**Hand-over note: bare frame for a crop-spraying quadcopter**

The state plant protection service is tendering for 3,000 spraying quadcopter frames a year. Its village teams treat small, wet plots that a tractor can't enter. District workshops add motors, propellers, pump, controller and battery from other contracts, so those interfaces are fixed.

**What it carries**
- 16 litres of pesticide or liquid fertiliser, at 37 kg take-off mass.
- Four motor pods that clamp on a 40 mm round, each lifting up to 180 N. The propellers are 864 mm across, with at least 100 mm between discs.
- A 6 kg, 44.4 V pack, 210 x 140 x 116 mm, with an AS150U plug. Crews change it in the field without tools.
- Four motor drives on XT90 plugs, each taking 26 A in hover and 73 A for seconds at full thrust.
- A controller on a 45 mm square of M3 holes.
- A pump on four M4 screws, 64 x 55 mm apart, with 12 mm suction hose.

**Size and mass**
- Bare frame: 7.5 kg at most.
- Ready to fly, without propellers: within 1,200 x 1,200 mm and 700 mm high, to pass farm gates and stand under a pickup's cover.
- Packed: within 700 x 700 mm. One person packs it by hand, without tools, and nothing may come off that could be lost in a field.

**Use**
- Hard landings of 7 g at full mass, on level ground.
- Spray drift, sun, mud and a daily hose-down. Electrical parts must survive this.
- No wiring outside the arms, where crops catch it.
- Filled from cans, through an opening at least 80 mm wide. The suction strainer must be cleanable from outside.
- The service stocks spares centrally: one spare arm must fit any corner, with ordinary hand tools.

## Design

**What the numbers ask for**

Two load cases size the frame.
- Full thrust: 180 N on each rotor.
- Landing: 37 kg x 9.81 x 7 = 2,540 N, or 635 N on each of four feet.

**1. Rotor positions**

I put the rotor axes 715 mm from the centre. Neighbours are then 715 x 1.414 = 1,011 mm apart, which leaves 147 mm between discs. The arms end at 745 mm, so the frame is 1,082 mm square.

**2. Packing without loose parts**

Plug-off arms would pack smallest, but they leave four loose arms and twelve motor leads to part. The arms therefore fold.

A joint at the body's wall would leave 578 mm of arm to fold, and the packed frame would be about 920 mm wide. With the joint 339 mm out, only 406 mm folds, and the packed frame is about 632 mm square over the locking sleeves.

The pivots are upright, so an unlocked arm doesn't drop under its motor. All four fold the same way round by 137 degrees, and each tube's end snaps into a sprung hook on the next arm. Folding in mirrored pairs would need left and right hinges; this way one arm fits every corner.

**3. A lock that carries the rotor**

At the joint's face the rotor has a 338 mm lever: 180 N x 0.338 m = 61 N m. Over a couple of about 40 mm that is 1.5 kN. A side latch with 0.2 mm of play there would let the rotor move 1.7 mm.

I use a threaded sleeve, 50 x 5 mm, round both hinge halves. It pulls on the fixed half's tongue, and its inside cone presses the folding half onto the tongue's end. The 6 mm pivot only guides. The sleeve's mouth keeps 2.6 mm of take-up. Six turns free the arm and leave the sleeve on it. An O-ring dragging on the tube resists shaking loose.

The tongue is half a tube, 47 mm outside with a 3.4 mm wall. If it carries the whole moment at its root, 66 N m / 2,370 mm³ gives 28 MPa. PA6-GF30 that has taken up moisture breaks at roughly 100 MPa.

The outer arm is 40 x 1.5 mm carbon tube, light where mass sits far out. The inner arm is 40 x 3 mm aluminium 6061-T6, thick enough to take M3 threads. At the body's mouth it sees 180 N x 0.549 m = 99 N m, or about 34 MPa.

**4. One body for arms, legs and electronics**

Two carbon plates with clamp blocks would also hold the arms, but would need a separate sealed box for the power board. At 3,000 a year a moulded PA6-GF30 body is worth its tool and does both jobs.

Each arm enters 88 mm and is held by two upright M4 bolts, 50 mm apart. The sockets are bored to 39.8 mm and the arms' ends turned to 39.75 mm, because moulded bores and stock tube would leave play. Ribs run from the central well's corners to the outer wall, so that both share the arms' moment.

**5. Tank low, battery on its back**

The tank hangs between the legs with the battery tray on top, under the body. A pack 250 mm behind the centre would load the rear rotors with 15 N m all day. The tray leaves 125 mm of height for the 116 mm pack.

The pack is strapped to a 2 mm aluminium plate. Its front edge slides under a keeper and one thumb screw holds the rear, so plate and pack draw out backwards. The screw comes right out at each change and could be lost in a field, so a wire lanyard ties it to the plate's rear edge and turns in a groove round its neck.

No other contract names the straps, so three come with each frame: polyester webbing, 25 x 1.5 mm, held in the plate's paired slots. Their plastic cam buckles close by hand and sit at the pack's left side, as there is no height for them above it and the main leads run on the right.

The tank is rotomoulded HDPE, 3 mm thick, which stands up to most farm chemicals. Blow moulding would stretch the wall thin in the 25 deep pockets for M4 inserts. The filler stands ahead of the body, with an 89 mm bore. The bottom outlet's cap carries hose tail and strainer together, so unscrewing it brings the strainer out.

**6. Legs that clear the tank and take a landing**

Upright legs under the body would stand 230 mm apart, and the tank is 344 mm wide. The legs lean out by 20 degrees to skids 580 mm apart.

- Skid, 18 x 2.5 mm: 635 N x 155 mm / 417 mm³ = 236 MPa.
- Leg, 18 x 1.5 mm, at the tank bracket: 635 N x 104 mm / 296 mm³ = 223 MPa, and 8 MPa more from the push along it.

6061-T6 yields at about 275 MPa. The leg figure relies on the tank tying the two sides together.

**7. Power and wiring**

Hover takes 4 x 26 = 104 A. The plug's 150 A is a peak rating, so its heating in a long hover is to be tested. Full thrust takes 292 A, which may last for seconds only. That is nearly twice the plug's peak, so pack and frame need a larger anti-spark plug, rated for 104 A lasting and 292 A for seconds, plus what pump and controller draw, and the frame a larger holder for it. The buyer must agree, as the brief fixes the AS150U. The plug sits on the right rear leg; two leads run to bolted lugs on a coated, heavy-copper board in the well, which is to have an XT90 outlet for each drive and two fused outlets for pump and controller; these outlets aren't in the model yet. Motor leads pass inside arms and hinges. The hinges aren't sealed, so a membrane grommet closes each arm's bore at the well. The rotor supply has no fuse, since a blown one would drop the aircraft.

**Making it**

- Body, hinge halves, sleeves, hooks, leg fittings, keepers and plug holder: PA6-GF30, injection moulded. Draft is 0.6 to 1 degree on most faces; deep sections are cored or ribbed. The seats for arms and pivot bushes are bored or reamed, and the sleeve's thread is cut.
- Canopy and belly cover: ASA, moulded, for sunlight.
- Inner arms, legs, skids and braces: sawn, drilled in jigs and anodised; the arms' ends are also turned.
- Tank: openings routed and insert pockets drilled to size after moulding. Both necks are moulded HDPE, spin-welded on.
- Collars and feet: pressed EPDM. Deck: routed laminate. Power board: FR4, soldered and coated. Battery plate: laser-cut, tumbled and anodised.
- Bought: carbon tubes, caps, strainer, plug, straps, lanyard, bushes, seals, inserts and screws.

**Assembly and service**

1. Set the inserts in the body and screw on the leg seats.
2. Build four identical arms, push them in, bolt them and fit their grommets.
3. Fit the power board.
4. Build each leg frame flat, push it into its seats, bolt and clamp it.
5. Slip the plug holder's back half over the main leads' lugs, bolt the lugs to the board and close the belly cover.
6. Fit necks, keepers and caps to the tank, leak-test it, lift it in and fix it with eight screws.
7. Thread the straps into the battery plate and crimp the thumb screw's lanyard to it. Fit plug, battery plate, deck and canopy.

To change an arm, take off the canopy and deck, unplug the motor, pull the arm's grommet into the well and undo two bolts.

**Check against the brief**

| Target | Verdict |
|---|---|
| 16 litres | To be tested by filling. Tray, niches and bow take much of the tank's outline, so there is little to spare. The inside volume is to be worked out from the model before the mould is made; if it falls short, the hull must grow |
| 180 N per rotor | Not shown yet. The tongue's 28 MPa leaves out the sleeve's preload, and the inner arm's 34 MPa the bolt and screw holes at its top and bottom; both sums are to be completed before release. Hinge fatigue, creep and the sleeve's hold under vibration to be tested |
| 100 mm between discs | Met, 147 mm |
| 1,200 mm square, 700 mm high | Met for the bare frame, 1,082 and 613 mm; motor pods may add 59 mm a side and 87 mm above |
| Packed 700 mm square | Met for the bare frame, 632 mm; pods may reach 74 mm outward from the folded tube's axis. The 864 mm propellers need folding blades to stay inside, which the buyer must confirm |
| Packed by hand, no loose parts | Met bare; to be tested with pods, which must leave the tubes' ends free for the hooks |
| Frame 7.5 kg | To be weighed; the parts' volumes give roughly 7 kg and the straps add about 0.1 kg. Lead covers and the larger plug come on top, so there is little to spare |
| 7 g landing | Tubes calculated below yield with the load even on four feet. A full tank's liquid lies somewhat forward, which eats into that margin. The shares of the front feet and front legs are to be worked out: above 740 N a foot the skids need a thicker wall, and above about 755 N a leg the legs do. Drop test to come, fittings included. Landing on one foot would bend a skid |
| Pack fits, no tools | To be tried with straps on: 125 mm of height leaves 9 mm over the pack. A strap takes 1.5 mm of it. Lifting the plate takes another 1.5 mm, as the tank's channels for the straps are closed at the rear |
| Drive currents | Not met with the AS150U, at 292 A against a 150 A peak. The board's 150 A terminals must also give way to ones with the larger plug's rating. They and the plug's successor are to be tested for heating, in hover and in seconds of full thrust. Room and cooling for the four drives in the closed body are still to be worked out |
| Controller and pump patterns | Met: M3 holes on a 45 mm square, M4 inserts 64 x 55 mm apart and a tail for 12 mm hose |
| 80 mm filler | Met, 89 mm |
| Strainer from outside | Met, it comes out with the bottom outlet's cap |
| Wiring inside the arms | Met for the motors, missed for the other leads. The two main leads run in the open between plug and belly cover, above the tank; pump and sensor leads also run outside. Crops can hook these, so all must be covered before release. The main leads' cover has to start at the larger plug's holder, so its shape waits for that plug; pump and sensor leads need a covered way down the tank. The main leads' heating under their cover is to be tested |
| Hose-down and chemicals | To be tested, the nylon parts with the service's own products |
| One spare arm for any corner | All four arms are the same and need only a hex key and spanner, but their fit isn't shown. Only 0.05 mm lies between arm and socket, so limits for both must be set that allow for anodising and the nylon's swelling |

The model that follows still has the AS150U and the 150 A terminals, and lacks the board's outlets and covers for the leads. I won't release it before these are settled, the sums for tongue and inner arm are complete and the pack has been tried in its straps, since each could let the aircraft or its pack fall. Straps and lanyard are left off the model, as they are soft and take their shape from the pack and the hand.

design.py (build123d, millimetres) builds the pieces and their assembly, and ends with product, the parts list, where each made piece names the folder of its shop programs. Its other words: bodies: what moves as one, the first standing still; joins: how the copies of a body hold; joints: a tree, each at 0 in the pose drawn; after: joints that move first; holds_by: the pair that keeps a setting, or hand, or load; stops: copies that meet at the end of a range; followers: pushed along until they touch; cables: drawn only; order: each copy with the way it comes from, and how far; show: about six seconds of the product at work; comes_out: pulls right out; limbs: a latch, tab or flap that bends as part of its piece; carries: the load of its use; yearly: how many are made in a year; spec: the ratings, loads, sizes and flows of such a product; tools: tool points with their payload. Part 1 of 3:

FILE: design.py
"""Four-arm 16 litre spraying drone frame: nose toward +y, arms spread and locked."""

import functools
import math
from collections import namedtuple

from build123d import *


DRAFT = 1.0
LEAST_DRAFT = 0.6
M3_CLEAR, M4_CLEAR, M5_CLEAR = 3.4, 4.5, 5.5
M3_INSERT, M4_INSERT = 4.0, 5.0  # holes for heat-set inserts
INSERT_DEPTH = 9.0

# Arms
ARM_Z = 532.0
ARM_ANGLES = (45, 135, 225, 315)
ARM_D, OUTER_ARM_WALL = 40.0, 1.5  # 40 mm is the motor pods' clamp size
INNER_ARM_WALL = 3.0  # one diameter of thread for the hinge screws
ARM_BORE = 40.15  # with the carbon tube's bond line
ARM_SEAT_D, ROOT_BORE, ARM_LEAD = 39.75, 39.8, 0.5  # the inner arm's ends are turned from the stock tube, so that they sit in their bored sockets without play
TIP_R, HINGE_R, ROOT_R = 745.0, 339.0, 78.0
ARM_BOLTS = (98.0, 148.0)  # from the centre
FOLD = 137.0  # the heel meets when the tube's end lies in the next arm's rest hook

# Body and canopy: z from the arm plane
END_X, END_Y, WAIST_X, WAIST_Y = 59.0, 174.0, 128.0, -17.0
WING_Y = 90.0
WING_X = END_X + END_Y - WING_Y
FACE_R = (END_X + END_Y) / math.sqrt(2)
BODY_TOP, BODY_BOTTOM, RIM_LOW = 29.0, -36.0, 1.0
RIM_KINK_Y, RIM_END_Y = 142.0, 171.0
BILGE_X, BILGE_Z = 129.0, -20.0
BODY_WALL, END_WALL, WEB, RIB = 3.8, 4.4, 3.0, 2.6
RIB_TOP, RIB_BOTTOM, CORE_DEPTH = 26.0, -33.0, 38.0
BODY_FILLET, CANOPY_FILLET, COVER_FILLET = 1.5, 1.2, 1.0  # inside corners, half the wall
ROOT_FILLET = 1.0  # where ribs, walls and bosses stand on the body's web and sockets
RING_X, BAY_Y = 98.0, 138.0  # rib grid
CORNER_RIB_AT = 32.0  # a rib runs out from each corner of the well, so that its wall and the outer wall share the arms' moment with the ring
WELL, WELL_WALL, WELL_BOTTOM, CABLE_WAY = 74.5, 3.5, -31.0, 32.0
SOCKET_D, MOUTH_D, MOUTH_R = 47.0, 50.0, 166.5
BOSS_D, BOLT_BOSS_Z = 9.0, RIB_TOP  # the arm bolts' seats lie level with the upper ribs
POST_R, BOARD_Z = 66.0, -20.0
PANEL_X, PANEL_TOP, PANEL_DEPTH, PANEL_RIBS = 29.0, -9.0, 1.9, 5
CHEEK, CHEEK_END = [(36, -40), (40, -19), (58, -7), (100, -7), (100, -40)], 60.0
GILLS, GILL_W, GILL_PITCH, GILL_DEPTH = 5, 3.5, 7.0, 1.6  # grooves under each arm's root
BROW, BROW_PROUD = [(61, -4), (100, -4), (100, 30), (86, 35), (61, 27)], 0.8  # facets at the corners of the canopy's skirt
CANOPY_SCREWS = [(sx * x, sy * y) for x, y in ((50, 152), (128, 75)) for sx in (1, -1) for sy in (1, -1)]
CANOPY_WALL, CREASE_Z, WELL_FLOOR, SCREW_WELL_D, CANOPY_POST_D = 2.4, 36.0, 2.0, 6.8, 9.8
CANOPY_SLOT = (4.3, 3.6)  # the screws' slots point at the centre and take up the unlike shrinkage of canopy and body
GASKET_T, GASKET_GAP = 3.0, 2.2  # square foam tape, squeezed by a quarter
# Canopy sections: y, crown z, valley z, ridge x, ridge z, foot x, foot z, edge z
CANOPY_ROWS = [
    (-190, 38, 36, 110, 36, 127, 31, 27),
    (-152, 51, 48, 107, 48, 124, 42, 37),
    (-114, 62, 58, 102, 59, 120, 50, 43),
    (-76, 70, 66, 97, 68, 117, 53, 45),
    (-38, 76, 72, 91, 74, 114, 52, 44),
    (0, 80, 75, 86, 78, 111, 50, 42),
    (38, 81, 76, 81, 79, 107, 47, 39),
    (76, 78, 73, 76, 76, 103, 45, 37),
    (114, 66, 61, 69, 63, 97, 43, 36),
    (152, 51, 48, 62, 49, 90, 41, 35),
    (190, 38, 37, 56, 37, 84, 35, 33),
]
CANOPY_EDGE_X = 156.0
COLLAR_L, COLLAR_GRIP = 4.0, 0.6
DECK_W, DECK_L, DECK_T, DECK_CORNER = 146.0, 200.0, 1.5, 48.0  # it leaves the side of the well's rim free, where the body is gated
DECK_SLOT_AT, DECK_SLOT = (24.0, 44.0), (40.0, 16.0)
DECK_MOUNT = 45.0  # flight controller holes
BOARD_APOTHEM, BOARD_T, BOARD_HOLE = 72.0, 1.6, 3.2
BOARD_WINDOW_X, BOARD_WINDOW = -42.0, (22.0, 12.0)  # pump and sensor leads pass down through the board with their plugs
TERMINAL_X, TERMINAL_D, TERMINAL_H, TERMINAL_SPIGOT, TERMINAL_HOLE = 20.0, 12.0, 7.0, 7.0, 7.2
LUG_PALM, LUG_PALM_T, LUG_BARREL, LUG_BARREL_D = 10.0, 1.5, (10.0, 22.0), 8.0
COVER_Z = WELL_BOTTOM - GASKET_GAP
COVER_APOTHEM, COVER_DEPTH, COVER_WALL, COVER_SCREW_R = 77.3, 13.0, 2.0, 86.0  # leaves 125 over the battery plate, for a pack 116 high
COVER_DRAFT, COVER_EAR, COVER_EAR_T = 3.0, (22.0, 11.0), 3.0  # the mould shuts off on the cover's wall at the grommets' notches
WEEP_D, WEEP_R = 2.5, 70.0
LEAD_D, LEAD_Y, LEAD_DROP, GROMMET_HOLE, GROMMET_RIM = 6.5, (-22.0, 22.0), 4.8, 9.5, 12.5

# Hinge: x along the arm from the pivot, y to the arm's left
PIVOT_Y, PIVOT_BORE = -29.0, 6.1
PIVOT_D, PIVOT_SHOULDER, PIVOT_THREAD, PIVOT_HEAD = 6.0, 50.0, 9.5, (10.0, 4.5)  # ISO 7379 shoulder screw
BUSH, BUSH_SEAT = (6.05, 8.04, 4.0), 8.0  # ISO 3547 bush, pressed in and shut in by the washers
BARREL_R, BARREL_START, TUBE_STOP, CHANNEL_X = 23.5, -66.0, -8.5, -4.0
FLANGE_BACK, FLANGE_FRONT, FLANGE_Y, FLANGE_Z = -1.0, 10.0, 29.0, 25.0
EAR_BACK, EAR_Y, EAR_GAP, EAR_CORNER = -17.0, -38.0, 20.4, 5.0
FAN_HUB, FAN = 7.0, ((58, 14, 88, 14), (100, 22.5, 124, 23.5), (136, 19, 176, 14.5))  # pockets in the ears: angle and reach of each side
HINGE_SCREWS, PAD_R, LIP_R, PORT_D = (-56.0, -26.0), 25.0, 24.2, 14.0
KNUCKLE_R, KNUCKLE_Z, FIN, FIN_PITCH, HEEL = 7.5, EAR_GAP - 1.6, 4.0, 8.7, 6.0
TONGUE_END, SPLIT_GAP = 38.0, 0.3  # the sleeve draws the outer half onto the tongue's end: this face and the tongue's thread carry the rotor's moment
PITCH, CREST_R, CREST_W, THREAD_PLAY, THREAD_FLAT = 5.0, 25.0, 1.2, 0.15, 23.2
THREAD_START, THREAD_TURNS = 13.5, 6
THREAD_SET = 0.16  # the tight sleeve's groove lies so far outboard, against the flank that pulls
GUIDE_W = CREST_W - 0.4  # the outer half's thread is thinner, so that the sleeve pulls on the tongue alone
SHELL_START, TUBE_START = 10.6, 13.5
TUBE_PIN_X, TUBE_PIN_D, TUBE_PIN_L, TUBE_PIN_HEAD, TUBE_PIN_SINK = 43.5, 3.0, 6.0, 5.2, 0.2  # headed pins back up the tube's bond; the sleeve covers them
CONE_START, CONE_END, CONE_R = 56.0, 62.0, 21.6
SLEEVE_R, SLEEVE_START, SLEEVE_END, SLEEVE_TAIL_R, SLEEVE_BORE_R = 28.0, 12.6, 76.0, 23.8, 20.4  # its mouth leaves half a turn of take-up
SLEEVE_RING, RING_GROOVE, RING_GROOVE_R = (39.5, 2.0), (68.0, 70.7), 21.75  # an O-ring drags on the tube, so that the sleeve can't shake loose
FLUTES, FLUTE_END, FLUTE_W, FLUTE_DEPTH = 36, 48.0, 2.0, 0.8
RELIEF = (46.5, 54.5)
UNLOCK_TURNS, OFF_TURNS = 6, 8  # to free the hinge, to take a sleeve off
HOOK_W, HOOK_T, HOOK_SCREW_Z, HOOK_X = 18.0, 4.5, 17.0, 4.5
FINGER_T, FINGER_FILLET, FINGER_GIVE = 3.0, 2.0, 4.5  # the tube bends it down by so many degrees as it passes
FINGER = ((FLANGE_Y + HOOK_T + FINGER_FILLET, -22.0), (54.0, -23.2), (76.0, -16.7))  # y and z of the finger's top: root, dip and upturned tip
FINGER_PLAN = [(HOOK_W, 56), (0, 75), (-5, 74.8), (-13.5, 67), (0, 44)]

# Landing gear: stations are measured up the leg from the skid's axis
LEG_D, LEG_WALL, LEG_BORE, FITTING_D, BOLT_HOLE = 18.0, 1.5, 18.15, 25.0, 3.2
SKID_WALL = 2.5
SKID_X, SKID_Z, SKID_END, LEG_Y, SPLAY = 290.0, 15.0, 242.0, 66.0, 20.0
BRACE_AT, HOLDER_AT = 135.0, 445.0
SEAT_AT = (ARM_Z + BODY_BOTTOM - SKID_Z) / math.cos(math.radians(SPLAY))
SEAT_X = SKID_X - SEAT_AT * math.sin(math.radians(SPLAY))
TEE_RUN, TEE_BRANCH, TEE_BOLT, TEE_PAD = 32.0, 30.0, 21.0, 12.6
TEE_FLOOR = LEG_D / 2  # the branch tube butts on the run
SEAT_FLANGE, SEAT_W, SEAT_T = (-23.0, 13.0), 46.0, 4.0
SEAT_SCREWS = [(x - SEAT_X, sy * 17.0) for x in (RING_X, 122.0) for sy in (1, -1)]
SEAT_FLOOR, SEAT_L, SEAT_FINS, SEAT_PIN, SEAT_CLAMP = 9.0, 39.0, (10.0, 15.0), 22.0, 33.0
SEAT_FIN_R = 15.0
LUG_R, LUG_D, LUG_Y, SLIT = 14.5, 8.0, 7.0, 1.6
LEDGE_Z, BRACKET_UP, BRACKET_DOWN, BRACKET_CLAMP, BRACKET_PIN = 300.0, 26.0, 17.0, 15.0, -8.0
BRACKET_AT = (LEDGE_Z - SKID_Z) / math.cos(math.radians(SPLAY))
BRACKET_X = SKID_X - BRACKET_AT * math.sin(math.radians(SPLAY))
TAB_W, TAB_T, TAB_TIP, TANK_SCREW_X, TANK_SCREW_Y = 40.0, 4.0, 149.0, 156.0, 14.0
TAB_HOLE = 5.6  # takes up the 0.8 mm by which the tank's inserts stray, and still lies on their faces
FOOT_D, FOOT_L, FOOT_FULL, FOOT_NECK_D, FOOT_FLOOR, FOOT_GRIP, FOOT_GROOVE = 30.0, 68.0, 44.0, 22.0, 5.0, 0.6, 14.0
HOLDER_X, HOLDER_L, HOLDER_WALL, HOLDER_BOLT = (-13.0, 32.0), 52.0, 2.4, 21.0
HOLDER_FACE, HOLDER_BACK, HOLDER_CORNERS, HOLDER_STEP = 19.0, 15.5, (5.0, 10.0), (-4.5, 0.8)
PLUG_X, PLUG_W, PLUG_L, PLUG_PROUD, PLUG_FLANGE = 19.5, 17.0, 37.0, 4.0, 3.0  # AS150U panel plug
PLUG_POLES, PLUG_BACK, PLUG_TAIL, PLUG_BOOT = (9.0, -9.0), -6.0, -17.0, 10.0  # the solder cups lie in two boots behind the contacts
LUG_WAY = 12.0  # the back shell's holes pass a lug's palm and barrel together

# Tank: in the product's frame
TANK_WALL, TANK_EDGE_R, POCKET_R = 3.0, 6.0, 2.0
TANK_X, TANK_TOP, TANK_BOTTOM, SHOULDER_Z, CHINE_Z = 172.0, 383.0, 202.0, 298.0, 266.0
TANK_NOSE, NOSE_Z, KEEL_END = 296.0, 330.0, 110.0
STERN_TOP, STERN_MID, STERN_LOW = (123, -176, 354), (139, -183, 322), (124, -196, 268)
QUARTER_TOP, QUARTER_LOW, BILGE, KEEL = (151, -150, 355), (172, -150, CHINE_Z), (144, -160, 239), (99, -160, 223)
BOW = ((172, 135), (62, 268), (28, 296))
TRAY_X, TRAY_Y, TRAY_Z, TRAY_CORNER = 103.0, 130.0, 359.0, 18.0
STEP_Y, STEP_Z, RAMP_Y = -148.0, 355.0, -92.0
CHANNEL_SPAN, CHANNEL_Y, CHANNEL_DEPTH = (13.0, 92.0), 110.0, 8.0
NICHE_X, NICHE_W = 146.0, 46.0
PUMP_X, PUMP_Z, PUMP_END = 61.0, 231.0, -50.0
PUMP_INSERTS = [(sx * 32, y) for y in (-80, -135) for sx in (1, -1)]
ANCHOR_D, ANCHOR_L = 8.0, 8.0  # the tank's inserts are wider than the holes over them, so that no screw jacks its insert out
ANCHOR_HOLE, DRILL_POINT = ANCHOR_D - 0.4, 118.0  # drilled under the barbs' size, so that the melt fills them
ANCHOR_CORE, ANCHOR_CORE_DEPTH = ANCHOR_HOLE - 1.0, 12.0  # the moulded pocket leaves stock for the drill and room for its point
PAD_TOP, PAD_TOP_X, PAD_LOW_X, PAD_DEPTH, DUCT_X = 337.0, 45.0, 63.0, 3.0, 11.0
PAD_INSERTS = [(sx * x, z) for x, z in ((35, 323), (40, 298), (35, 274)) for sx in (1, -1)]
PAD_DIMPLES = [(sx * 23, z) for z in (326, 272) for sx in (1, -1)]
PLATE_W, PLATE_L, PLATE_T, PLATE_CORNER = 200.0, 254.0, 2.0, 18.0
TAB_X, TAB_Y, THUMB_Y = (42.0, 26.0), -147.0, -134.0
THUMB_FLOAT, THUMB_TURNS = 2.5, 13  # the plate's slot takes up 0.5% of the tank's length either way
LANYARD_HOLE, LANYARD_HOLE_D = (18.0, -143.0), 2.5  # over the slope of the tank's stern step, which leaves room for the wire under the plate
CHEVRONS, CHEVRON_PITCH, CHEVRON, CHEVRON_W = 10, 18.5, ((52.0, 112.0), (18.0, 81.0)), 6.0
STRAP_X, STRAP_Y, STRAP_SLOT = (76.0, 87.0), (-85.0, 0.0, 85.0), (36.0, 4.0)
KEEPER_PITCH, KEEPER_W, KEEPER_FOOT, KEEPER_T, KEEPER_Y, KEEPER_X = 40.0, 12.0, PLATE_T + 0.3, 3.0, 122.0, 123.0
KEEPER_FOOT_D, KEEPER_HOLE, KEEPER_LEAD, NOTCH_W = 10.0, 5.0, 1.0, 11.0

# Filler and outlet: necks with canister threads, for bought caps
Spout = namedtuple("Spout", "crest root pitch start half_turns bore height flange spigot cap_d cap_depth")
FILLER = Spout(100.0, 95.0, 8.0, 14.0, 3, 89.0, 30.0, 110.0, 96.0, 106.0, 22.0)  # S100 x 8
DRAIN = Spout(44.0, 41.0, 4.0, 7.0, 4, 35.0, 18.0, 54.0, 41.0, 49.0, 15.0)  # DIN 45
NECK_Y, OUTLET_Y, SPOUT_FLANGE_T, SPIGOT_PLAY = 225.0, 79.0, 2.4, 0.4
STEEP_FLANK, EASY_FLANK, CAP_PLAY = 20.0, 35.0, 0.3
CAP_T, CAP_GRIPS, CAP_RING_T, CAP_RING_H, SEAL_T, SEAL_SQUEEZE, SEAL_STRETCH = 3.0, 12, 1.5, 6.0, 2.0, 0.3, 0.02
CAP_TURNS, DRAIN_TURNS = 3, 4  # until the cap is lifted clear
VENT_HOLE, VENT_BOSS_D = 6.0, 30.0
BARB_D, BARB_BORE, BARB_L = 12.0, 8.0, 22.0  # barb for 12 mm hose
STRAINER_L, STRAINER_WALL, STRAINER_GRIP, STRAINER_ROWS, STRAINER_WINDOW = 50.0, 1.2, 0.08, (17.0, 37.0), (11.0, 18.0)

X, Y, Z = Vector(1, 0, 0), Vector(0, 1, 0), Vector(0, 0, 1)
LEG_UP = Vector(-math.sin(math.radians(SPLAY)), 0, math.cos(math.radians(SPLAY)))
LEG_OUT = Y.cross(LEG_UP)
SIDES = (1, -1)


def lean(depth, angle=LEAST_DRAFT):
    return abs(depth) * math.tan(math.radians(angle))


def polar(r, angle, z=0.0):
    return Vector(r * math.cos(math.radians(angle)), r * math.sin(math.radians(angle)), z)


def peg(at, way, d, length, draft=0.0):
    """A round from a point along a direction; it narrows by the draft, or widens by a negative one."""
    plane = Plane(Vector(at), z_dir=Vector(way))
    return Solid.make_cone(d / 2, d / 2 - lean(length, draft), length, plane) if draft else Solid.make_cylinder(d / 2, length, plane)


def lead_in(at, way, d, size=0.5):
    """The chamfer at a bore's mouth."""
    return peg(at, way, d + 2 * size, size + 0.1, 45)


def facing(at, way):
    """The place of a screw, nut or insert whose own z points that way."""
    return Location(Plane(Vector(at), z_dir=Vector(way)))


def inset(points, by):
    """An anticlockwise polygon with its sides moved in, by one distance or one for each side."""
    corners = [Vector(*p) for p in points]
    moves = by if isinstance(by, list) else [by] * len(points)
    normals = [Z.cross(b - a).normalized() for a, b in zip(corners, corners[1:] + corners[:1])]
    out = []
    for k, corner in enumerate(corners):
        a, b, da, db = normals[k - 1], normals[k], moves[k - 1], moves[k]
        det = a.X * b.Y - a.Y * b.X
        out.append((corner.X + (da * b.Y - db * a.Y) / det, corner.Y + (db * a.X - da * b.X) / det))
    return out


def stack(levels, plane=Plane.XY):
    """A flat-sided solid through polygons, each given with its height over the plane."""
    rings = [[plane.from_local_coords((*p, z)) for p in points] for points, z in levels]
    sides = [(a[k - 1], a[k], b[k], b[k - 1]) for a, b in zip(rings, rings[1:]) for k in range(len(a))]
    solid = Solid(Shell([Face(Wire.make_polygon(loop)) for loop in (rings[0], rings[-1], *sides)]))
    return solid.fix()


def drafted(points, low, high, draft=LEAST_DRAFT, plane=Plane.XY):
    """A polygon that is widest at height 0 and tapers away from there; a negative draft gives a room that widens."""
    heights = (low, 0, high) if low < 0 < high else (low, high)
    return stack([(inset(points, math.copysign(lean(z, abs(draft)), draft)), z) for z in heights], plane)


def rectangle(x0, y0, x1, y1):
    (x0, x1), (y0, y1) = sorted((x0, x1)), sorted((y0, y1))
    return [(x0, y0), (x1, y0), (x1, y1), (x0, y1)]


def brick(x0, y0, z0, x1, y1, z1):
    return drafted(rectangle(x0, y0, x1, y1), min(z0, z1), max(z0, z1), 0).clean()


def octagon(apothem):
    return [tuple(polar(apothem / math.cos(math.pi / 8), 22.5 + 45 * k))[:2] for k in range(8)]


def turned(profile, axis=Axis.Z):
    """Revolves (radius, height) corners about Z or X."""
    corners = [(r, 0, h) if axis == Axis.Z else (h, 0, r) for r, h in profile]
    return Solid.revolve(Face(Wire.make_polygon(corners)), 360, axis)


# ---------------------------------------------------------------- body and canopy

RIGHT_SIDE = [(END_X, -END_Y), (WING_X, -WING_Y), (WAIST_X, WAIST_Y), (WING_X, WING_Y), (END_X, END_Y)]
PLAN = RIGHT_SIDE + [(-x, y) for x, y in reversed(RIGHT_SIDE)]
BODY_ROOM = inset(PLAN, [END_WALL if a[1] == b[1] else BODY_WALL for a, b in zip(PLAN, PLAN[1:] + PLAN[:1])])
POSTS = [tuple(polar(POST_R, a))[:2] for a in (0, 90, 180, 270)]
COVER_SCREWS = [tuple(polar(COVER_SCREW_R, a))[:2] for a in (0, 90, 180, 270)]
SEAT_BOSSES = [(sx * (SEAT_X + x), sy * LEG_Y + y) for sx in SIDES for sy in SIDES for x, y in SEAT_SCREWS]


def under_rim(lift=0.0):
    """All that lies below the joint line of body and canopy, or below a line so far off it."""
    shift = lift * math.tan(math.atan2(BODY_TOP - RIM_LOW, RIM_END_Y - RIM_KINK_Y) / 2)
    line = [(RIM_KINK_Y + shift, BODY_TOP), (RIM_END_Y + shift, RIM_LOW), (300, RIM_LOW), (300, -150)]
    outline = [(y, z + lift) for y, z in [(-y, z) for y, z in line] + line[::-1]]
    return stack([(outline, -300), (outline, 300)], Plane.YZ)


def rib(a, b):
    a, b = Vector(*a), Vector(*b)
    across = Z.cross(b - a).normalized() * RIB / 2
    return [tuple(p)[:2] for p in (a - across, b - across, b + across, a + across)]


def rib_grid(side):
    """The outlines of the ribs above (1) or below (-1) the web."""
    corner, inner_y = max(y for x, y in SEAT_BOSSES), min(abs(y) for x, y in SEAT_BOSSES)
    ring = [(RING_X, -corner), (RING_X, corner), (corner, RING_X), (-corner, RING_X), (-RING_X, corner), (-RING_X, -corner), (-corner, -RING_X), (corner, -RING_X)]
    outer, inner = inset(ring, -RIB / 2), inset(ring, RIB / 2)
    ribs = [[outer[k - 1], outer[k], inner[k], inner[k - 1]] for k in range(len(ring))]
    screw_x, screw_y = CANOPY_SCREWS[0]
    for s in SIDES:
        ribs += [rib((-110, s * BAY_Y), (110, s * BAY_Y)), rib((s * RING_X, 0), (s * 140, 0))]
        for t in SIDES:
            ribs += [rib((t * CORNER_RIB_AT, s * (WELL + 1)), (t * CORNER_RIB_AT, s * (BAY_Y if side > 0 else END_Y))), rib((t * RING_X, s * inner_y), (t * 145, s * inner_y))]
            ribs += [rib((t * (WELL + 1), s * CORNER_RIB_AT), (t * WING_X, s * CORNER_RIB_AT))]
            ribs += [rib((t * screw_x, s * BAY_Y), (t * screw_x, s * screw_y))] if side > 0 else []
    return ribs


def cores(floor, mouth, outline, walls=(), bosses=()):
    """The rooms that walls and bosses leave in an outline, with rounded corners; they widen from a floor to a mouth, away from the arm plane."""
    with BuildSketch() as plan:
        Polygon(*outline, align=None)
        for wall in walls:
            Polygon(*wall, align=None, mode=Mode.SUBTRACT)
        for spots, d, end in bosses:
            with Locations(*spots):
                Circle(d / 2, mode=Mode.SUBTRACT)
        fillet(plan.edges().filter_by(GeomType.LINE).vertices(), BODY_FILLET)
    prisms = [Solid.extrude(face.translate(Z * floor), Z * (mouth - floor)) for face in plan.faces()]
    return [p.draft(p.faces().filter_by(lambda f: abs(f.normal_at().Z) < 0.5), Plane.XY, -math.copysign(LEAST_DRAFT, mouth)) for p in prisms]


def past_ribs(ribs_end, outline, walls, bosses):
    """The room from the ribs' ends out through the body's top or bottom, less the bosses' tips."""
    side = math.copysign(1, ribs_end)
    tips = [peg((x, y, ribs_end), side * Z, d - 2 * lean(ribs_end), abs(end - ribs_end), DRAFT) for spots, d, end in bosses for x, y in spots]
    return [room.cut(*tips) for room in cores(ribs_end, side * CORE_DEPTH, outline, walls)]


def bay_cores(side):
    """The pockets above (1) or below (-1) the web, and the room past their ribs. Bosses stand in them for the arm bolts, and for the canopy or for leg seats and cover."""
    floor, ribs_end = (0, RIB_TOP) if side > 0 else (-WEB, RIB_BOTTOM)
    bosses = [(CANOPY_SCREWS, BOSS_D, BODY_TOP)] if side > 0 else [(SEAT_BOSSES, BOSS_D + 1.5, BODY_BOTTOM), (COVER_SCREWS, BOSS_D, COVER_Z)]
    well = octagon(WELL + WELL_WALL)
    sockets = [Solid.make_cylinder(SOCKET_D / 2, FACE_R - WELL - 3, Plane(polar(WELL + 1, a), x_dir=-side * Z, z_dir=polar(1, a))) for a in ARM_ANGLES]
    sockets += [peg(polar(r, a), side * Z, BOSS_D + 2, BOLT_BOSS_Z, DRAFT) for r in ARM_BOLTS for a in ARM_ANGLES]
    pockets = []
    for core in cores(floor, ribs_end, BODY_ROOM, [well, *rib_grid(side)], bosses):
        pocket = core.cut(*sockets).solid()
        roots = pocket.edges().filter_by(lambda e: abs(e.tangent_at(0.5).Z) < 0.999 and side * e.center().Z < BOLT_BOSS_Z - 1)
        pockets.append(pocket.fillet(ROOT_FILLET, roots))
    return pockets, past_ribs(ribs_end, BODY_ROOM, [well], bosses)


def well_cores(side):
    """The well above (1) or below (-1) the arm plane, round the posts for deck and board and the ribs that tie them, and the room past these ribs."""
    ribs_end, posts_end = (RIB_TOP, BODY_TOP) if side > 0 else (BOARD_Z + 2, BOARD_Z)
    ties, posts = [rib((x, y), (x * 1.15, y * 1.15)) for x, y in POSTS], [(POSTS, BOSS_D, posts_end)]
    return cores(0, ribs_end, octagon(WELL), ties, posts), past_ribs(ribs_end, octagon(WELL), [], posts)


def end_panel():
    """The ribbed panel and the cheeks beside it, sunk into the rear and the nose."""
    def skin(depth):
        return brick(-100, -END_Y - 5, BODY_BOTTOM - 1, 100, -130, -1).cut(drafted(inset(PLAN, depth), BODY_BOTTOM - 2, 0, DRAFT))

    def window(x0, x1, top, spread):
        outline = [(x0 - spread, -40), (x1 + spread, -40), (x1, top), (x0, top)]
        return stack([(outline, 120), (outline, 190)], Plane.XZ)

    pitch = 2 * PANEL_X / (PANEL_RIBS + 1)
    ribs = [window(x - 2.6, x + 2.6, PANEL_TOP + 1, -0.6) for x in (pitch * (k + 1) - PANEL_X for k in range(PANEL_RIBS))]
    panel = window(-PANEL_X, PANEL_X, PANEL_TOP, 0.6)
    ends = drafted([(0, -CHEEK_END), (-140, -CHEEK_END - 140), (140, -CHEEK_END - 140)], -41, 0, -3)
    cheeks = [stack([(o, 120), (o, 190)], Plane.XZ) & ends & skin(PANEL_DEPTH - 0.3) for o in (CHEEK, [(-x, z) for x, z in CHEEK])]
    return [(panel & skin(PANEL_DEPTH)).cut(*[r.cut(skin(0.8)) for r in ribs]), *cheeks]


def gills():
    """The grooves under the root of an arm that lies along X."""
    plane = Plane.XY.offset(-MOUTH_D / 2 + 3)
    floor = FACE_R - lean(BODY_BOTTOM, DRAFT) - GILL_DEPTH + 0.2
    spots = [(k - (GILLS - 1) / 2) * GILL_PITCH for k in range(GILLS)]
    grooves = [drafted(rectangle(floor, y - GILL_W / 2, FACE_R + 2, y + GILL_W / 2), BODY_BOTTOM - 1 - plane.origin.Z, 0, -DRAFT, plane) for y in spots]
    return [g.cut(peg((WELL, 0, 0), X, MOUTH_D + 3, 100)) for g in grooves]


@functools.cache
def make_body():
    with BuildPart() as body:
        # Hub with the sockets' mouths
        add(drafted(PLAN, BODY_BOTTOM, BODY_TOP, DRAFT))
        add([peg(polar(FACE_R - 2, angle), polar(1, angle), MOUTH_D, MOUTH_R - FACE_R + 2) for angle in ARM_ANGLES])
        # Rim, bilges, end panels and gills
        add(brick(-200, -200, 0.5, 200, 200, 40).cut(under_rim()) & stack([(inset(PLAN, -5), 0), (inset(PLAN, -5), 41)]).cut(stack([(inset(PLAN, 6), -1), (inset(PLAN, 6), 42)])), mode=Mode.SUBTRACT)
        for s in SIDES:
            bilge = [(s * BILGE_X, BODY_BOTTOM), (s * (2 * WING_X - BILGE_X), 2 * BILGE_Z - BODY_BOTTOM), (s * (2 * WING_X - BILGE_X), BODY_BOTTOM)]
            add(stack([(bilge, -200), (bilge, 200)], Plane.XZ), mode=Mode.SUBTRACT)
        add([cut.rotate(Axis.Z, a) for cut in end_panel() for a in (0, 180)], mode=Mode.SUBTRACT)
        add([cut.rotate(Axis.Z, a) for cut in gills() for a in ARM_ANGLES], mode=Mode.SUBTRACT)
        # Socket bores and screw holes
        for angle in ARM_ANGLES:
            add([peg(polar(ROOT_R, angle), polar(1, angle), ROOT_BORE, 100), peg(polar(ROOT_R + 1, angle), -polar(1, angle), CABLE_WAY, 8)], mode=Mode.SUBTRACT)
            add(lead_in(polar(MOUTH_R, angle), -polar(1, angle), ROOT_BORE, 0.8), mode=Mode.SUBTRACT)
        add(body_holes(), mode=Mode.SUBTRACT)
        # Cored from above and below, which leaves outer wall, web, well, ribs, sockets and bosses
        pockets, beyond_ribs = zip(*(rooms(side) for rooms in (bay_cores, well_cores) for side in SIDES))
        add(drafted(octagon(WELL + WELL_WALL + BODY_FILLET), BODY_BOTTOM - 1, WELL_BOTTOM, -DRAFT), mode=Mode.SUBTRACT)
        add(sum(beyond_ribs, []), mode=Mode.SUBTRACT)
        add(sum(pockets, []), mode=Mode.SUBTRACT)
    return body.part


def lower_cores():
    """Holes from below: for the inserts, and cored on so that the bosses keep an even wall."""
    holes = [peg((x, y, -WEB), Z, 4.6, BODY_TOP + WEB - INSERT_DEPTH - 2, LEAST_DRAFT) for x, y in CANOPY_SCREWS]
    for x, y in POSTS:
        holes += [peg((x, y, BOARD_Z), Z, M3_INSERT, INSERT_DEPTH), peg((x, y, BOARD_Z + INSERT_DEPTH), Z, 3.5, 13.5, LEAST_DRAFT)]
    for spots, d, mouth in ((COVER_SCREWS, M3_INSERT, COVER_Z), (SEAT_BOSSES, M4_INSERT, BODY_BOTTOM)):
        floor = mouth + INSERT_DEPTH
        for x, y in spots:
            under_socket = abs(abs(x) - abs(y)) < SOCKET_D * 0.75
            holes += [peg((x, y, mouth), Z, d, INSERT_DEPTH), peg((x, y, floor), Z, d - 0.3, 6.5 if under_socket else -floor - WEB, LEAST_DRAFT)]
    return holes


def body_holes():
    holes = [peg((x, y, BODY_TOP), -Z, M3_INSERT, INSERT_DEPTH) for x, y in CANOPY_SCREWS + POSTS]
    holes += [peg((x, y, BODY_TOP - INSERT_DEPTH), -Z, 3.5, 13.5, LEAST_DRAFT) for x, y in POSTS]
    return holes + lower_cores() + [peg(polar(r, a, -BOLT_BOSS_Z), Z, M4_CLEAR, 2 * BOLT_BOSS_Z) for r in ARM_BOLTS for a in ARM_ANGLES]


def canopy_crown(sink):
    """All below the canopy's top skin, or below a skin that lies so much further in."""
    sections = []
    for k, (y, crown, valley, ridge_x, ridge, foot_x, foot, edge) in enumerate(CANOPY_ROWS):
        drop, run = ridge - foot, foot_x - ridge_x
        half = [(0.3 * ridge_x, (crown + valley) / 2 + 0.3), (0.6 * ridge_x, valley), (ridge_x - 14, ridge - 0.6), (ridge_x - 3, ridge - 0.04 * drop), (ridge_x + 0.3 * run, ridge - 0.3 * drop),
                (ridge_x + 0.7 * run, ridge - 0.78 * drop), (foot_x + 1, foot), (foot_x + 11, foot + (edge - foot) * 13 / (CANOPY_EDGE_X - foot_x)), (CANOPY_EDGE_X, edge)]
        line = [Vector(x, y, z) for x, z in [(-x, z) for x, z in half[::-1]] + [(0, crown)] + half]
        before, after = CANOPY_ROWS[max(k - 1, 0)], CANOPY_ROWS[min(k + 1, len(CANOPY_ROWS) - 1)]
        depth = sink * math.hypot(1, (after[1] - before[1]) / (after[0] - before[0]))
        line = [p + Y.cross(line[min(i + 1, len(line) - 1)] - line[max(i - 1, 0)]).normalized() * depth for i, p in enumerate(line)]
        stations = [-156, -120, -109, -101, -92, -83, -72, -52, -26, 0, 26, 52, 72, 83, 92, 101, 109, 120, 156]
        floor = [line[-1], Vector(line[-1].X, y, -20), Vector(line[0].X, y, -20), line[0]]
        sections.append(Wire([Edge.make_spline(line, parameters=stations), *(Edge.make_line(a, b) for a, b in zip(floor, floor[1:]))]))
    return Solid.make_loft(sections)


def skirt_levels(sink):
    """The outlines of the skirt, which leans in above its crease, each with its height."""
    facets = [13 if abs(abs(a[0] - b[0]) - abs(a[1] - b[1])) < 1 else 7 for a, b in zip(PLAN, PLAN[1:] + PLAN[:1])]
    return [(inset(PLAN, sink - lean(5 + sink, DRAFT)), -5 - sink), (inset(PLAN, sink + lean(CREASE_Z, DRAFT)), CREASE_Z), (inset(PLAN, [sink + 1.6 * f for f in facets]), 95)]


def canopy_skin(sink):
    """The canopy as a solid: its skirt under its crown."""
    return stack(skirt_levels(sink)) & canopy_crown(sink)


def brows():
    """The four facets that stand proud of the skirt beside the arms."""
    proud = stack([(inset(PLAN, -BROW_PROUD + lean(z, DRAFT)), z) for z in (-1, CREASE_Z)])
    return [stack([(o, t * 120), (o, t * 190)], Plane.XZ) & proud for o in (BROW, [(-x, z) for x, z in BROW]) for t in SIDES]


def crown_face(shape):
    return shape.faces().sort_by(SortBy.AREA).filter_by(lambda f: f.center().Z > CREASE_Z)[-1]


def canopy_room():
    """The hollow under the canopy, rounded in its corners and at the roots of the screw posts."""
    with BuildPart() as room:
        for outline, z in skirt_levels(CANOPY_WALL):
            with BuildSketch(Plane.XY.offset(z)) as level:
                Polygon(*outline, align=None)
                fillet(level.vertices(), 2 * CANOPY_FILLET)
        loft(ruled=True)
        add(canopy_crown(CANOPY_WALL), mode=Mode.INTERSECT)
        fillet(crown_face(room).edges(), CANOPY_FILLET)
        add([peg((x, y, BODY_TOP), Z, CANOPY_POST_D, 30, -DRAFT) for x, y in CANOPY_SCREWS], mode=Mode.SUBTRACT)
        fillet(crown_face(room).inner_wires().edges(), CANOPY_FILLET / 2)
    return room.part


@functools.cache
def make_canopy():
    with BuildPart() as canopy:
        add(canopy_skin(0))
        fillet(crown_face(canopy).edges(), 2.0)
        add([brow.cut(stack([(inset(PLAN, 1.5), z) for z in (-2, CREASE_Z)])) for brow in brows()])
        add(under_rim(GASKET_GAP), mode=Mode.SUBTRACT)
        add(canopy_room(), mode=Mode.SUBTRACT)
        add([peg((x, y, BODY_TOP), Z, CANOPY_POST_D, GASKET_GAP + 1, -DRAFT) for x, y in CANOPY_SCREWS])
        add([peg((x, y, BODY_TOP + WELL_FLOOR), Z, SCREW_WELL_D, 40, -LEAST_DRAFT) for x, y in CANOPY_SCREWS], mode=Mode.SUBTRACT)
        with BuildSketch(Plane.XY.offset(BODY_TOP)):
            with Locations(*[Location((x, y), math.degrees(math.atan2(y, x))) for x, y in CANOPY_SCREWS]):
                SlotOverall(*CANOPY_SLOT)
        extrude(amount=WELL_FLOOR, mode=Mode.SUBTRACT)
    return canopy.part


@functools.cache
def make_canopy_gasket():  # drawn at its free height
    with BuildPart() as gasket:
        with BuildSketch(Plane.XY.offset(-2)):
            Polygon(*inset(PLAN, 0.5), align=None)
            Polygon(*inset(PLAN, 0.5 + GASKET_T), align=None, mode=Mode.SUBTRACT)
        extrude(amount=BODY_TOP + 8)
        add(under_rim(GASKET_T), mode=Mode.INTERSECT)
        add(under_rim(), mode=Mode.SUBTRACT)
    return gasket.part


def make_root_collar():
    """A splash collar, stretched on the tube against the socket's mouth."""
    bore, rim = (ARM_D - COLLAR_GRIP) / 2, MOUTH_D / 2
    with BuildPart() as collar:
        add(turned([(bore + 0.5, 0), (rim - 0.4, 0), (rim - 0.4, COLLAR_L - 1.5), (rim - 1.9, COLLAR_L), (bore, COLLAR_L), (bore, 0.5)]))
    return collar.part


DECK_OUTLINE = [(sx * x, sy * y) for sx, sy, flip in ((1, -1, 1), (1, 1, -1), (-1, 1, 1), (-1, -1, -1)) for x, y in [(DECK_W / 2 - DECK_CORNER, DECK_L / 2), (DECK_W / 2, DECK_L / 2 - DECK_CORNER)][::flip]]
DECK_HOLES = POSTS + [(sx * DECK_MOUNT / 2, sy * DECK_MOUNT / 2) for sx in SIDES for sy in SIDES]
DECK_SLOTS = [(sx * DECK_SLOT_AT[0], sy * DECK_SLOT_AT[1]) for sx in SIDES for sy in SIDES]


def make_deck():
    with BuildPart() as deck:
        with BuildSketch():
            Polygon(*DECK_OUTLINE, align=None)
            with Locations(*DECK_SLOTS):
                SlotOverall(*DECK_SLOT, mode=Mode.SUBTRACT)
            with Locations(*DECK_HOLES):
                Circle(M3_CLEAR / 2, mode=Mode.SUBTRACT)
        extrude(amount=DECK_T)
    return deck.part


def make_power_board():
    with BuildPart() as board:
        with BuildSketch():
            Polygon(*octagon(BOARD_APOTHEM), align=None)
            with Locations(*POSTS):
                Circle(BOARD_HOLE / 2, mode=Mode.SUBTRACT)
            with Locations(*[(TERMINAL_X, y) for y in LEAD_Y]):
                Circle(TERMINAL_HOLE / 2, mode=Mode.SUBTRACT)
            with Locations((BOARD_WINDOW_X, 0)):
                SlotOverall(*BOARD_WINDOW, mode=Mode.SUBTRACT)
        extrude(amount=BOARD_T)
    return board.part


def horseshoe(d, start, end):
    """A round about X that runs up to the cover's rim, widening a little."""
    r = d / 2
    notch = [(-r, -LEAD_DROP), (r, -LEAD_DROP), (r + 0.1, 0), (-r - 0.1, 0)]
    return (peg((start, 0, -LEAD_DROP), X, d, end - start) + stack([(notch, start), (notch, end)], Plane.YZ)) & brick(start, -d, -2 * d, end, d, 0)


def lead_ways():
    """Notches open to the cover's rim, so that it comes off without the leads: two for the main leads, two for pump and sensors."""
    return [horseshoe(GROMMET_HOLE, COVER_APOTHEM - 4, COVER_APOTHEM + 2).translate(Y * y).rotate(Axis.Z, a) for a in (0, 180) for y in LEAD_Y]


def cover_pan(sink):
    """The cover's outside, or the surface that lies so far inside it, with rounded corners."""
    pan = drafted(octagon(COVER_APOTHEM - sink), sink - COVER_DEPTH, 0, COVER_DRAFT)
    return pan.fillet(COVER_FILLET + COVER_WALL - sink, pan.edges().filter_by(lambda e: e.center().Z < -1))


def make_belly_cover():
    with BuildPart() as cover:
        add(cover_pan(0))
        with BuildSketch():
            with PolarLocations(COVER_SCREW_R - (COVER_EAR[0] - COVER_EAR[1]) / 2, 4):
                SlotOverall(*COVER_EAR)
        extrude(amount=COVER_EAR_T, dir=-Z, taper=DRAFT)
        fillet(cover.edges(Select.NEW).filter_by(lambda e: e.center().Z < -1), COVER_FILLET)
        add(cover_pan(COVER_WALL), mode=Mode.SUBTRACT)
        add([peg((x, y, 0), -Z, M3_CLEAR, COVER_EAR_T) for x, y in COVER_SCREWS], mode=Mode.SUBTRACT)
        add(lead_ways(), mode=Mode.SUBTRACT)
        add([peg(polar(WEEP_R, a, -COVER_DEPTH), Z, WEEP_D, COVER_WALL) for a in range(0, 360, 90)], mode=Mode.SUBTRACT)
    return cover.part


def make_cover_gasket():  # drawn at its free height
    middle = WELL + WELL_WALL / 2
    with BuildPart() as gasket:
        with BuildSketch():
            Polygon(*octagon(middle + GASKET_T / 2), align=None)
            Polygon(*octagon(middle - GASKET_T / 2), align=None, mode=Mode.SUBTRACT)
        extrude(amount=-GASKET_T)
    return gasket.part


# ---------------------------------------------------------------- arms


ARM_SEATS = ((ROOT_R, MOUTH_R + ARM_LEAD), (HINGE_R + TUBE_STOP, HINGE_R + BARREL_START - ARM_LEAD))  # each from the tube's end to its run-out


def make_inner_arm():
    seat, bore = ARM_SEAT_D / 2, ARM_D / 2 - INNER_ARM_WALL
    root, tip = ([(bore, end), (seat - ARM_LEAD, end), (seat, end + s * ARM_LEAD), (seat, run_out), (ARM_D / 2, run_out + s * ARM_LEAD)] for (end, run_out), s in zip(ARM_SEATS, SIDES))
    with BuildPart() as arm:
        add(turned(root + tip[::-1], Axis.X))
        add([peg((r, 0, -ARM_D), Z, 4.2, 2 * ARM_D) for r in ARM_BOLTS], mode=Mode.SUBTRACT)
        add([peg((HINGE_R + x, 0, 0), way, 3, ARM_D) for x in HINGE_SCREWS for way in (Y, -Y, Z, -Z)], mode=Mode.SUBTRACT)
    return arm.part


def make_outer_arm():
    with BuildPart() as arm:
        with BuildSketch(Plane.YZ.offset(TUBE_START)):
            Circle(ARM_D / 2)
            Circle(ARM_D / 2 - OUTER_ARM_WALL, mode=Mode.SUBTRACT)
        extrude(amount=TIP_R - HINGE_R - TUBE_START)
        chamfer(arm.edges().filter_by(GeomType.CIRCLE).group_by(SortBy.RADIUS)[-1], 0.5)
        add(peg((TUBE_PIN_X, 0, -ARM_D), Z, TUBE_PIN_D, 2 * ARM_D), mode=Mode.SUBTRACT)  # drilled through the hinge's holes once the bond has cured
    return arm.part


@functools.cache
def thread(crest_r, crest_w, first, turns):
    """Turns of the lock's right-hand trapezoid thread about X, 60 degrees between the flanks; it passes +z at THREAD_START."""
    root_r = BARREL_R - 0.4
    root_w = crest_w + 2 * lean(crest_r - root_r, 30)
    section = Face(Wire.make_polygon([(-root_w / 2, 0, root_r), (root_w / 2, 0, root_r), (crest_w / 2, 0, crest_r), (-crest_w / 2, 0, crest_r)]))
    path = Edge.make_helix(PITCH, PITCH, BARREL_R).moved(Location(Plane((0, 0, 0), x_dir=Z, z_dir=X)))
    turn = Solid.sweep(section, Wire([path]), is_frenet=True)
    return [turn.translate(X * (THREAD_START + k * PITCH)) for k in range(first, first + turns)]


def half_thread(crest_w, side, start, end):
    """The thread on one side of the split."""
    zone = brick(start, side * SPLIT_GAP, -30, end, side * 30, 30)
    return [s for turn in thread(CREST_R, crest_w, 0, THREAD_TURNS + 1) if (part := turn & zone) for s in part.solids() if s.volume > 15]


def thread_flats(end):
    """The outer half's thread only guides; it is flattened at top and bottom, where the mould parts and the pins go in."""
    roofs = [[(-14, s * (THREAD_FLAT - 0.5)), (0, s * THREAD_FLAT), (14, s * (THREAD_FLAT - 0.5)), (14, s * 27), (-14, s * 27)] for s in SIDES]
    return [stack([(roof, FLANGE_FRONT + 0.2), (roof, end)], Plane.YZ) for roof in roofs]


def ear_pockets(side):
    """The fan of pockets in an ear, and those that core out the flange beside the barrel."""
    pivot = Vector(0, PIVOT_Y)
    outlines = [[tuple(pivot + polar(r, a))[:2] for r, a in ((FAN_HUB, a0), (r0, a0), (r1, a1), (FAN_HUB, a1))] for a0, r0, a1, r1 in FAN]
    pockets = [stack([(inset(o, 0.2), side * (FLANGE_Z - 2.2)), (o, side * (FLANGE_Z + 0.5))]) for o in outlines]
    for y0, y1, floor in ((5, 16.5, 15), (-12, -3, FLANGE_Z - 2.2)):
        slot = rectangle(HOOK_X - 2.5, y0, HOOK_X + 2.5, y1)
        pockets.append(stack([(inset(slot, 0.25), side * floor), (slot, side * (FLANGE_Z + 0.5))]).cut(peg((-10, 0, 0), X, 2 * BARREL_R - 1.6, 30)))
    return pockets


def heel_stop():
    """Two points on the face that the knuckle's heel meets when the arm is folded."""
    touch = Vector(0, PIVOT_Y) + polar(KNUCKLE_R, 270 - FOLD)
    return touch, touch + polar(HEEL + 3, -FOLD)


def butt(x, reach=30):
    """All between the tongue's end face, which leans for draft, and a plane at x."""
    outline = [(x, -SPLIT_GAP), (TONGUE_END, -SPLIT_GAP), (TONGUE_END + lean(reach + SPLIT_GAP, DRAFT), reach), (x, reach)]
    return stack([(outline, -30), (outline, 30)])

@functools.cache
def make_inner_hinge():
    touch, far = heel_stop()
    with BuildPart() as hinge:
        # Barrel with its mouth lip and bead, running on as the tongue
        add(turned([(0, BARREL_START), (LIP_R, BARREL_START), (LIP_R, BARREL_START + 2.5), (BARREL_R, BARREL_START + 3.5), (BARREL_R, FLANGE_BACK - 6), (BARREL_R + 1.2, FLANGE_BACK - 5),
                    (BARREL_R + 1.2, FLANGE_BACK + 1), (BARREL_R, FLANGE_BACK + 2), (BARREL_R, TONGUE_END + 1), (0, TONGUE_END + 1)], Axis.X))
        add([brick(FLANGE_FRONT - 0.1, SPLIT_GAP, -30, TONGUE_END + 2, -30, 30), butt(TONGUE_END + 2)], mode=Mode.SUBTRACT)
        # Flange, cored from the hook's side
        flange = [(FLANGE_BACK, 0), (FLANGE_FRONT, 0), (FLANGE_FRONT - lean(FLANGE_Y), FLANGE_Y), (FLANGE_BACK + lean(FLANGE_Y), FLANGE_Y)]
        add(drafted(flange, -FLANGE_Z, FLANGE_Z, 0).clean())
        for s in SIDES:
            slope = [(8, s * FLANGE_Z), (FLANGE_Y + 1, s * (FLANGE_Z - 3)), (FLANGE_Y + 1, s * FLANGE_Z)]
            add(stack([(slope, FLANGE_BACK - 0.1), (slope, FLANGE_FRONT + 0.1)], Plane.YZ), mode=Mode.SUBTRACT)
        pockets = [drafted(rectangle(HOOK_X - 2.5, z0, HOOK_X + 2.5, z1), -FLANGE_Y - 1, -10, -DRAFT, Plane.XZ) for z0, z1 in ((-11.5, -1), (1, 11.5))]
        add([p.cut(peg((-10, 0, 0), X, 2 * BARREL_R, 30)) for p in pockets], mode=Mode.SUBTRACT)
        # Ears, and the fins that stop the fold
        for s in SIDES:
            with BuildSketch(Plane.XY.offset(s * FLANGE_Z)) as ear:
                Polygon((FLANGE_FRONT, 0), (EAR_BACK + 11, 0), (EAR_BACK, -11), (EAR_BACK + lean(27, DRAFT), EAR_Y), (FLANGE_FRONT - lean(EAR_Y), EAR_Y), align=None)
                fillet(ear.vertices().group_by(Axis.Y)[0], EAR_CORNER)
            add(extrude(amount=FLANGE_Z - EAR_GAP + 0.5, dir=-s * Z, mode=Mode.PRIVATE).cut(ear_gap()))
        for k in (-1, 0, 1):
            fin = [(EAR_BACK + 1, -15), (touch.X, -15), (touch.X, far.Y), (EAR_BACK + 1.5, far.Y)]
            add(stack([(fin, k * FIN_PITCH - FIN), (fin, k * FIN_PITCH + FIN)]) & drafted(rectangle(-30, k * FIN_PITCH - FIN / 2, 0, k * FIN_PITCH + FIN / 2), 0, 40, DRAFT, Plane.XZ))
        # Screw pads and the round boss between them
        add([peg(Vector(x, 0, 0) + way * (BARREL_R - 2), way, 7.6, PAD_R - BARREL_R + 2, 3) for x in HINGE_SCREWS for way in (Y, -Y, Z, -Z)])
        add([peg((sum(HINGE_SCREWS) / 2, 0, s * (BARREL_R - 2)), s * Z, PORT_D, FLANGE_Z - BARREL_R + 1.8, 3) for s in SIDES])
        add(half_thread(CREST_W, 1, SHELL_START + 1, TONGUE_END - 1.5))
        add(hinge_channel(), mode=Mode.SUBTRACT)
        add([peg((TUBE_STOP, 0, 0), -X, ROOT_BORE, 60), peg((TUBE_STOP - 1, 0, 0), X, CABLE_WAY, 8), lead_in(X * BARREL_START, X, ROOT_BORE, 0.8)], mode=Mode.SUBTRACT)
        add([peg((x, 0, 0), way, M3_CLEAR, 30) for x in HINGE_SCREWS for way in (Y, -Y, Z, -Z)], mode=Mode.SUBTRACT)
        add([peg((HOOK_X, FLANGE_Y, s * HOOK_SCREW_Z), -Y, M3_INSERT, INSERT_DEPTH + 1) for s in SIDES], mode=Mode.SUBTRACT)
        add([peg((0, PIVOT_Y, s * (FLANGE_Z - 6)), s * Z, BUSH_SEAT, 7) for s in SIDES] + ear_pockets(1) + ear_pockets(-1), mode=Mode.SUBTRACT)
    return hinge.part


CHANNEL_R = EAR_GAP - lean(PIVOT_Y)


def ear_gap():
    mouth = [(0, -CHANNEL_R), (0, CHANNEL_R), (-45, CHANNEL_R + lean(45)), (-45, -CHANNEL_R - lean(45))]
    return stack([(mouth, -30), (mouth, 75)], Plane.YZ)


def hinge_channel():
    """The room between the ears and inside the tongue, open toward the pivot's side."""
    touch, far = heel_stop()
    beyond = touch + (far - touch) * 2
    plan = [(CHANNEL_X, 25), (touch.X, touch.Y), (beyond.X, beyond.Y), (beyond.X - 0.5, -45), (70, -45), (70, 25)]
    return peg((-30, 0, 0), X, 2 * CHANNEL_R, 105).fuse(ear_gap()) & stack([(plan, -30), (plan, 30)])


@functools.cache
def outer_hinge_blank():
    with BuildPart() as hinge:
        # Half shell, closing to a ring that ends in the wedge cone
        add(turned([(0, SHELL_START + 0.3), (BARREL_R, SHELL_START + 0.6), (BARREL_R, CONE_START), (CONE_R, CONE_END), (0, CONE_END)], Axis.X))
        add(butt(0), mode=Mode.SUBTRACT)
        # Knuckle: five fins on a hub and a web
        with BuildSketch(Plane.XY.offset(-KNUCKLE_Z)) as plan:
            with BuildLine():
                ThreePointArc((0, PIVOT_Y + KNUCKLE_R), (-KNUCKLE_R, PIVOT_Y), (0, PIVOT_Y - KNUCKLE_R))
                Polyline((0, PIVOT_Y - KNUCKLE_R), (HEEL, PIVOT_Y - KNUCKLE_R), (FLANGE_FRONT - 0.4, PIVOT_Y - 3), (FLANGE_FRONT - 0.2, -BARREL_R + 0.6), (TUBE_START - 1, -BARREL_R + 0.7),
                         (TUBE_START - 1, -8), (FLANGE_FRONT, -8), (0, PIVOT_Y + KNUCKLE_R))
            make_face()
        knuckle = extrude(amount=2 * KNUCKLE_Z, mode=Mode.PRIVATE)
        add(knuckle.cut(*knuckle_slots()).cut(brick(FLANGE_FRONT + 0.1, 0, -30, 20, -30, 30).cut(peg((0, 0, 0), X, 2 * BARREL_R - 0.4, 30))))
        add(half_thread(GUIDE_W, -1, SHELL_START + 1, RELIEF[0]) + half_thread(GUIDE_W, 1, TONGUE_END + 2, RELIEF[0]))
        add(thread_flats(RELIEF[0] + 0.5), mode=Mode.SUBTRACT)
        add([peg((TUBE_START, 0, 0), X, ARM_BORE, 60), peg((TUBE_START + 1, 0, 0), -X, CABLE_WAY + 4, 30), lead_in(X * CONE_END, -X, ARM_BORE)], mode=Mode.SUBTRACT)
    return hinge.part


def make_outer_hinge():
    sink = TUBE_PIN_HEAD + 2 * TUBE_PIN_SINK
    with BuildPart() as hinge:
        add(outer_hinge_blank())
        add([peg((0, PIVOT_Y, -30), Z, PIVOT_BORE, 60), peg((TUBE_PIN_X, 0, -30), Z, TUBE_PIN_D, 60)], mode=Mode.SUBTRACT)
        add([peg((TUBE_PIN_X, 0, s * THREAD_FLAT), -s * Z, sink, (sink - TUBE_PIN_D) / 2 + 0.1, 45) for s in SIDES], mode=Mode.SUBTRACT)
    return hinge.part


def knuckle_slots():
    hub = peg((0, PIVOT_Y, -30), Z, PIVOT_BORE + 6, 60)
    slots = []
    for k in (-1.5, -0.5, 0.5, 1.5):
        gap = rectangle(-20, k * FIN_PITCH - (FIN_PITCH - FIN) / 2, 20, k * FIN_PITCH + (FIN_PITCH - FIN) / 2)
        plane = Plane.XZ.offset(-PIVOT_Y)
        web = stack([(w, z) for z in (-30, 30) for w in [[(0, PIVOT_Y - 1.5), (FLANGE_FRONT + 1, PIVOT_Y - 1.5), (FLANGE_FRONT + 1, PIVOT_Y + 1.5), (0, PIVOT_Y + 1.5)]]])
        back = stack([(w, z) for z in (-30, 30) for w in [[(HEEL + 0.5, PIVOT_Y), (21, PIVOT_Y), (21, 0), (HEEL + 1.2, 0)]]])
        slots.append(drafted(gap, -25, 12, -DRAFT, plane).cut(hub, web, back))
    return slots


SLEEVE_CORE_R = BARREL_R + THREAD_PLAY
CONE_RUN = (CONE_END - CONE_START) / (BARREL_R - CONE_R)
SLEEVE_INSIDE = [(SLEEVE_CORE_R, CONE_START - THREAD_PLAY * CONE_RUN), (SLEEVE_BORE_R + 0.15, CONE_START + (BARREL_R - SLEEVE_BORE_R - 0.15) * CONE_RUN), (SLEEVE_BORE_R, SLEEVE_END)]
GROOVE_R, GROOVE_W = CREST_R + THREAD_PLAY, CREST_W + 0.2


def sleeve_blank(inside):
    """The sleeve's fluted, tapered outside round a given bore."""
    waist = SLEEVE_R - lean(FLUTE_END - SLEEVE_START)
    with BuildPart() as sleeve:
        add(turned([*inside, (SLEEVE_TAIL_R - 0.8, SLEEVE_END), (SLEEVE_TAIL_R, SLEEVE_END - 0.8), (SLEEVE_TAIL_R + 0.1, SLEEVE_END - 8), (SLEEVE_TAIL_R + 1, SLEEVE_END - 8.5), (waist - 0.9, RELIEF[1] + 3),
                    (waist - 0.8, FLUTE_END + 2), (waist, FLUTE_END + 1), (SLEEVE_R, SLEEVE_START)], Axis.X))
        ends = ((SLEEVE_START + 2, SLEEVE_R - FLUTE_DEPTH, FLUTE_W), (FLUTE_END + 4, waist - FLUTE_DEPTH + 0.05, FLUTE_W + 0.9))
        flute = stack([([(-w / 2 + 0.3, r), (w / 2 - 0.3, r), (w / 2 + 0.3, r + 1.6), (-w / 2 - 0.3, r + 1.6)], x) for x, r, w in ends], Plane.YZ)
        add([flute.rotate(Axis.X, 360 * k / FLUTES) for k in range(FLUTES)], mode=Mode.SUBTRACT)
    return sleeve.part


@functools.cache
def make_lock_sleeve():
    relief = [(SLEEVE_CORE_R, RELIEF[0]), (GROOVE_R + 0.05, RELIEF[0]), (GROOVE_R + 0.05, RELIEF[1]), (SLEEVE_CORE_R, RELIEF[1])]
    with BuildPart() as sleeve:
        add(sleeve_blank([(SLEEVE_CORE_R, SLEEVE_START), *relief, *SLEEVE_INSIDE]))
        for turn in thread(GROOVE_R, GROOVE_W, -1, THREAD_TURNS + 2):
            add(turn.translate(X * THREAD_SET), mode=Mode.SUBTRACT)
        add(peg(X * RING_GROOVE[0], X, 2 * RING_GROOVE_R, RING_GROOVE[1] - RING_GROOVE[0]), mode=Mode.SUBTRACT)
    return sleeve.part


def make_rest_hook():
    """A spring finger: the end of the next arm's folded tube rides over its upturned tip and lies behind it. x = 0 is its inboard side."""
    with BuildPart() as hook:
        for x in (-HOOK_W, 0, HOOK_W):
            shed = lean(x)
            back, face, top = FLANGE_Y - 1, FLANGE_Y + HOOK_T - shed, FLANGE_Z - 3 - shed
            over = [(y, z - shed) for y, z in FINGER]
            under = [(y, z - FINGER_T + shed) for y, z in FINGER]
            with BuildSketch(Plane.YZ.offset(x)):
                with BuildLine():
                    blend = (face, over[0][1] + FINGER_FILLET)
                    RadiusArc(over[0], blend, FINGER_FILLET + 0.2)
                    Polyline(blend, (face, top), (back, top), (back, under[0][1]), under[0])
                    ThreePointArc(*under)
                    Line(under[2], over[2])
                    ThreePointArc(*over[::-1])
                make_face()
        loft(ruled=True)
        with BuildSketch():
            Polygon((0, FLANGE_Y), (HOOK_W, FLANGE_Y), *FINGER_PLAN, align=None)
        extrude(amount=30, both=True, mode=Mode.INTERSECT)
        add([peg((HOOK_W / 2, FLANGE_Y, s * HOOK_SCREW_Z), Y, M3_CLEAR, HOOK_T + 1) for s in SIDES], mode=Mode.SUBTRACT)
    return hook.part


# ---------------------------------------------------------------- landing gear


def leg_tube(wall, start, end, holes):
    """An 18 mm tube along Z with cross holes, each a station and a direction."""
    with BuildPart() as tube:
        with BuildSketch(Plane.XY.offset(start)):
            Circle(LEG_D / 2)
            Circle(LEG_D / 2 - wall, mode=Mode.SUBTRACT)
        extrude(amount=end - start)
        add([peg(Z * z + way * LEG_D, -way, BOLT_HOLE, 2 * LEG_D) for z, way in holes], mode=Mode.SUBTRACT)
    return tube.part


LEG_HOLES = [(TEE_BOLT, X), (BRACE_AT, X), (BRACKET_AT + BRACKET_PIN, Y), (SEAT_AT - SEAT_PIN, Y)]
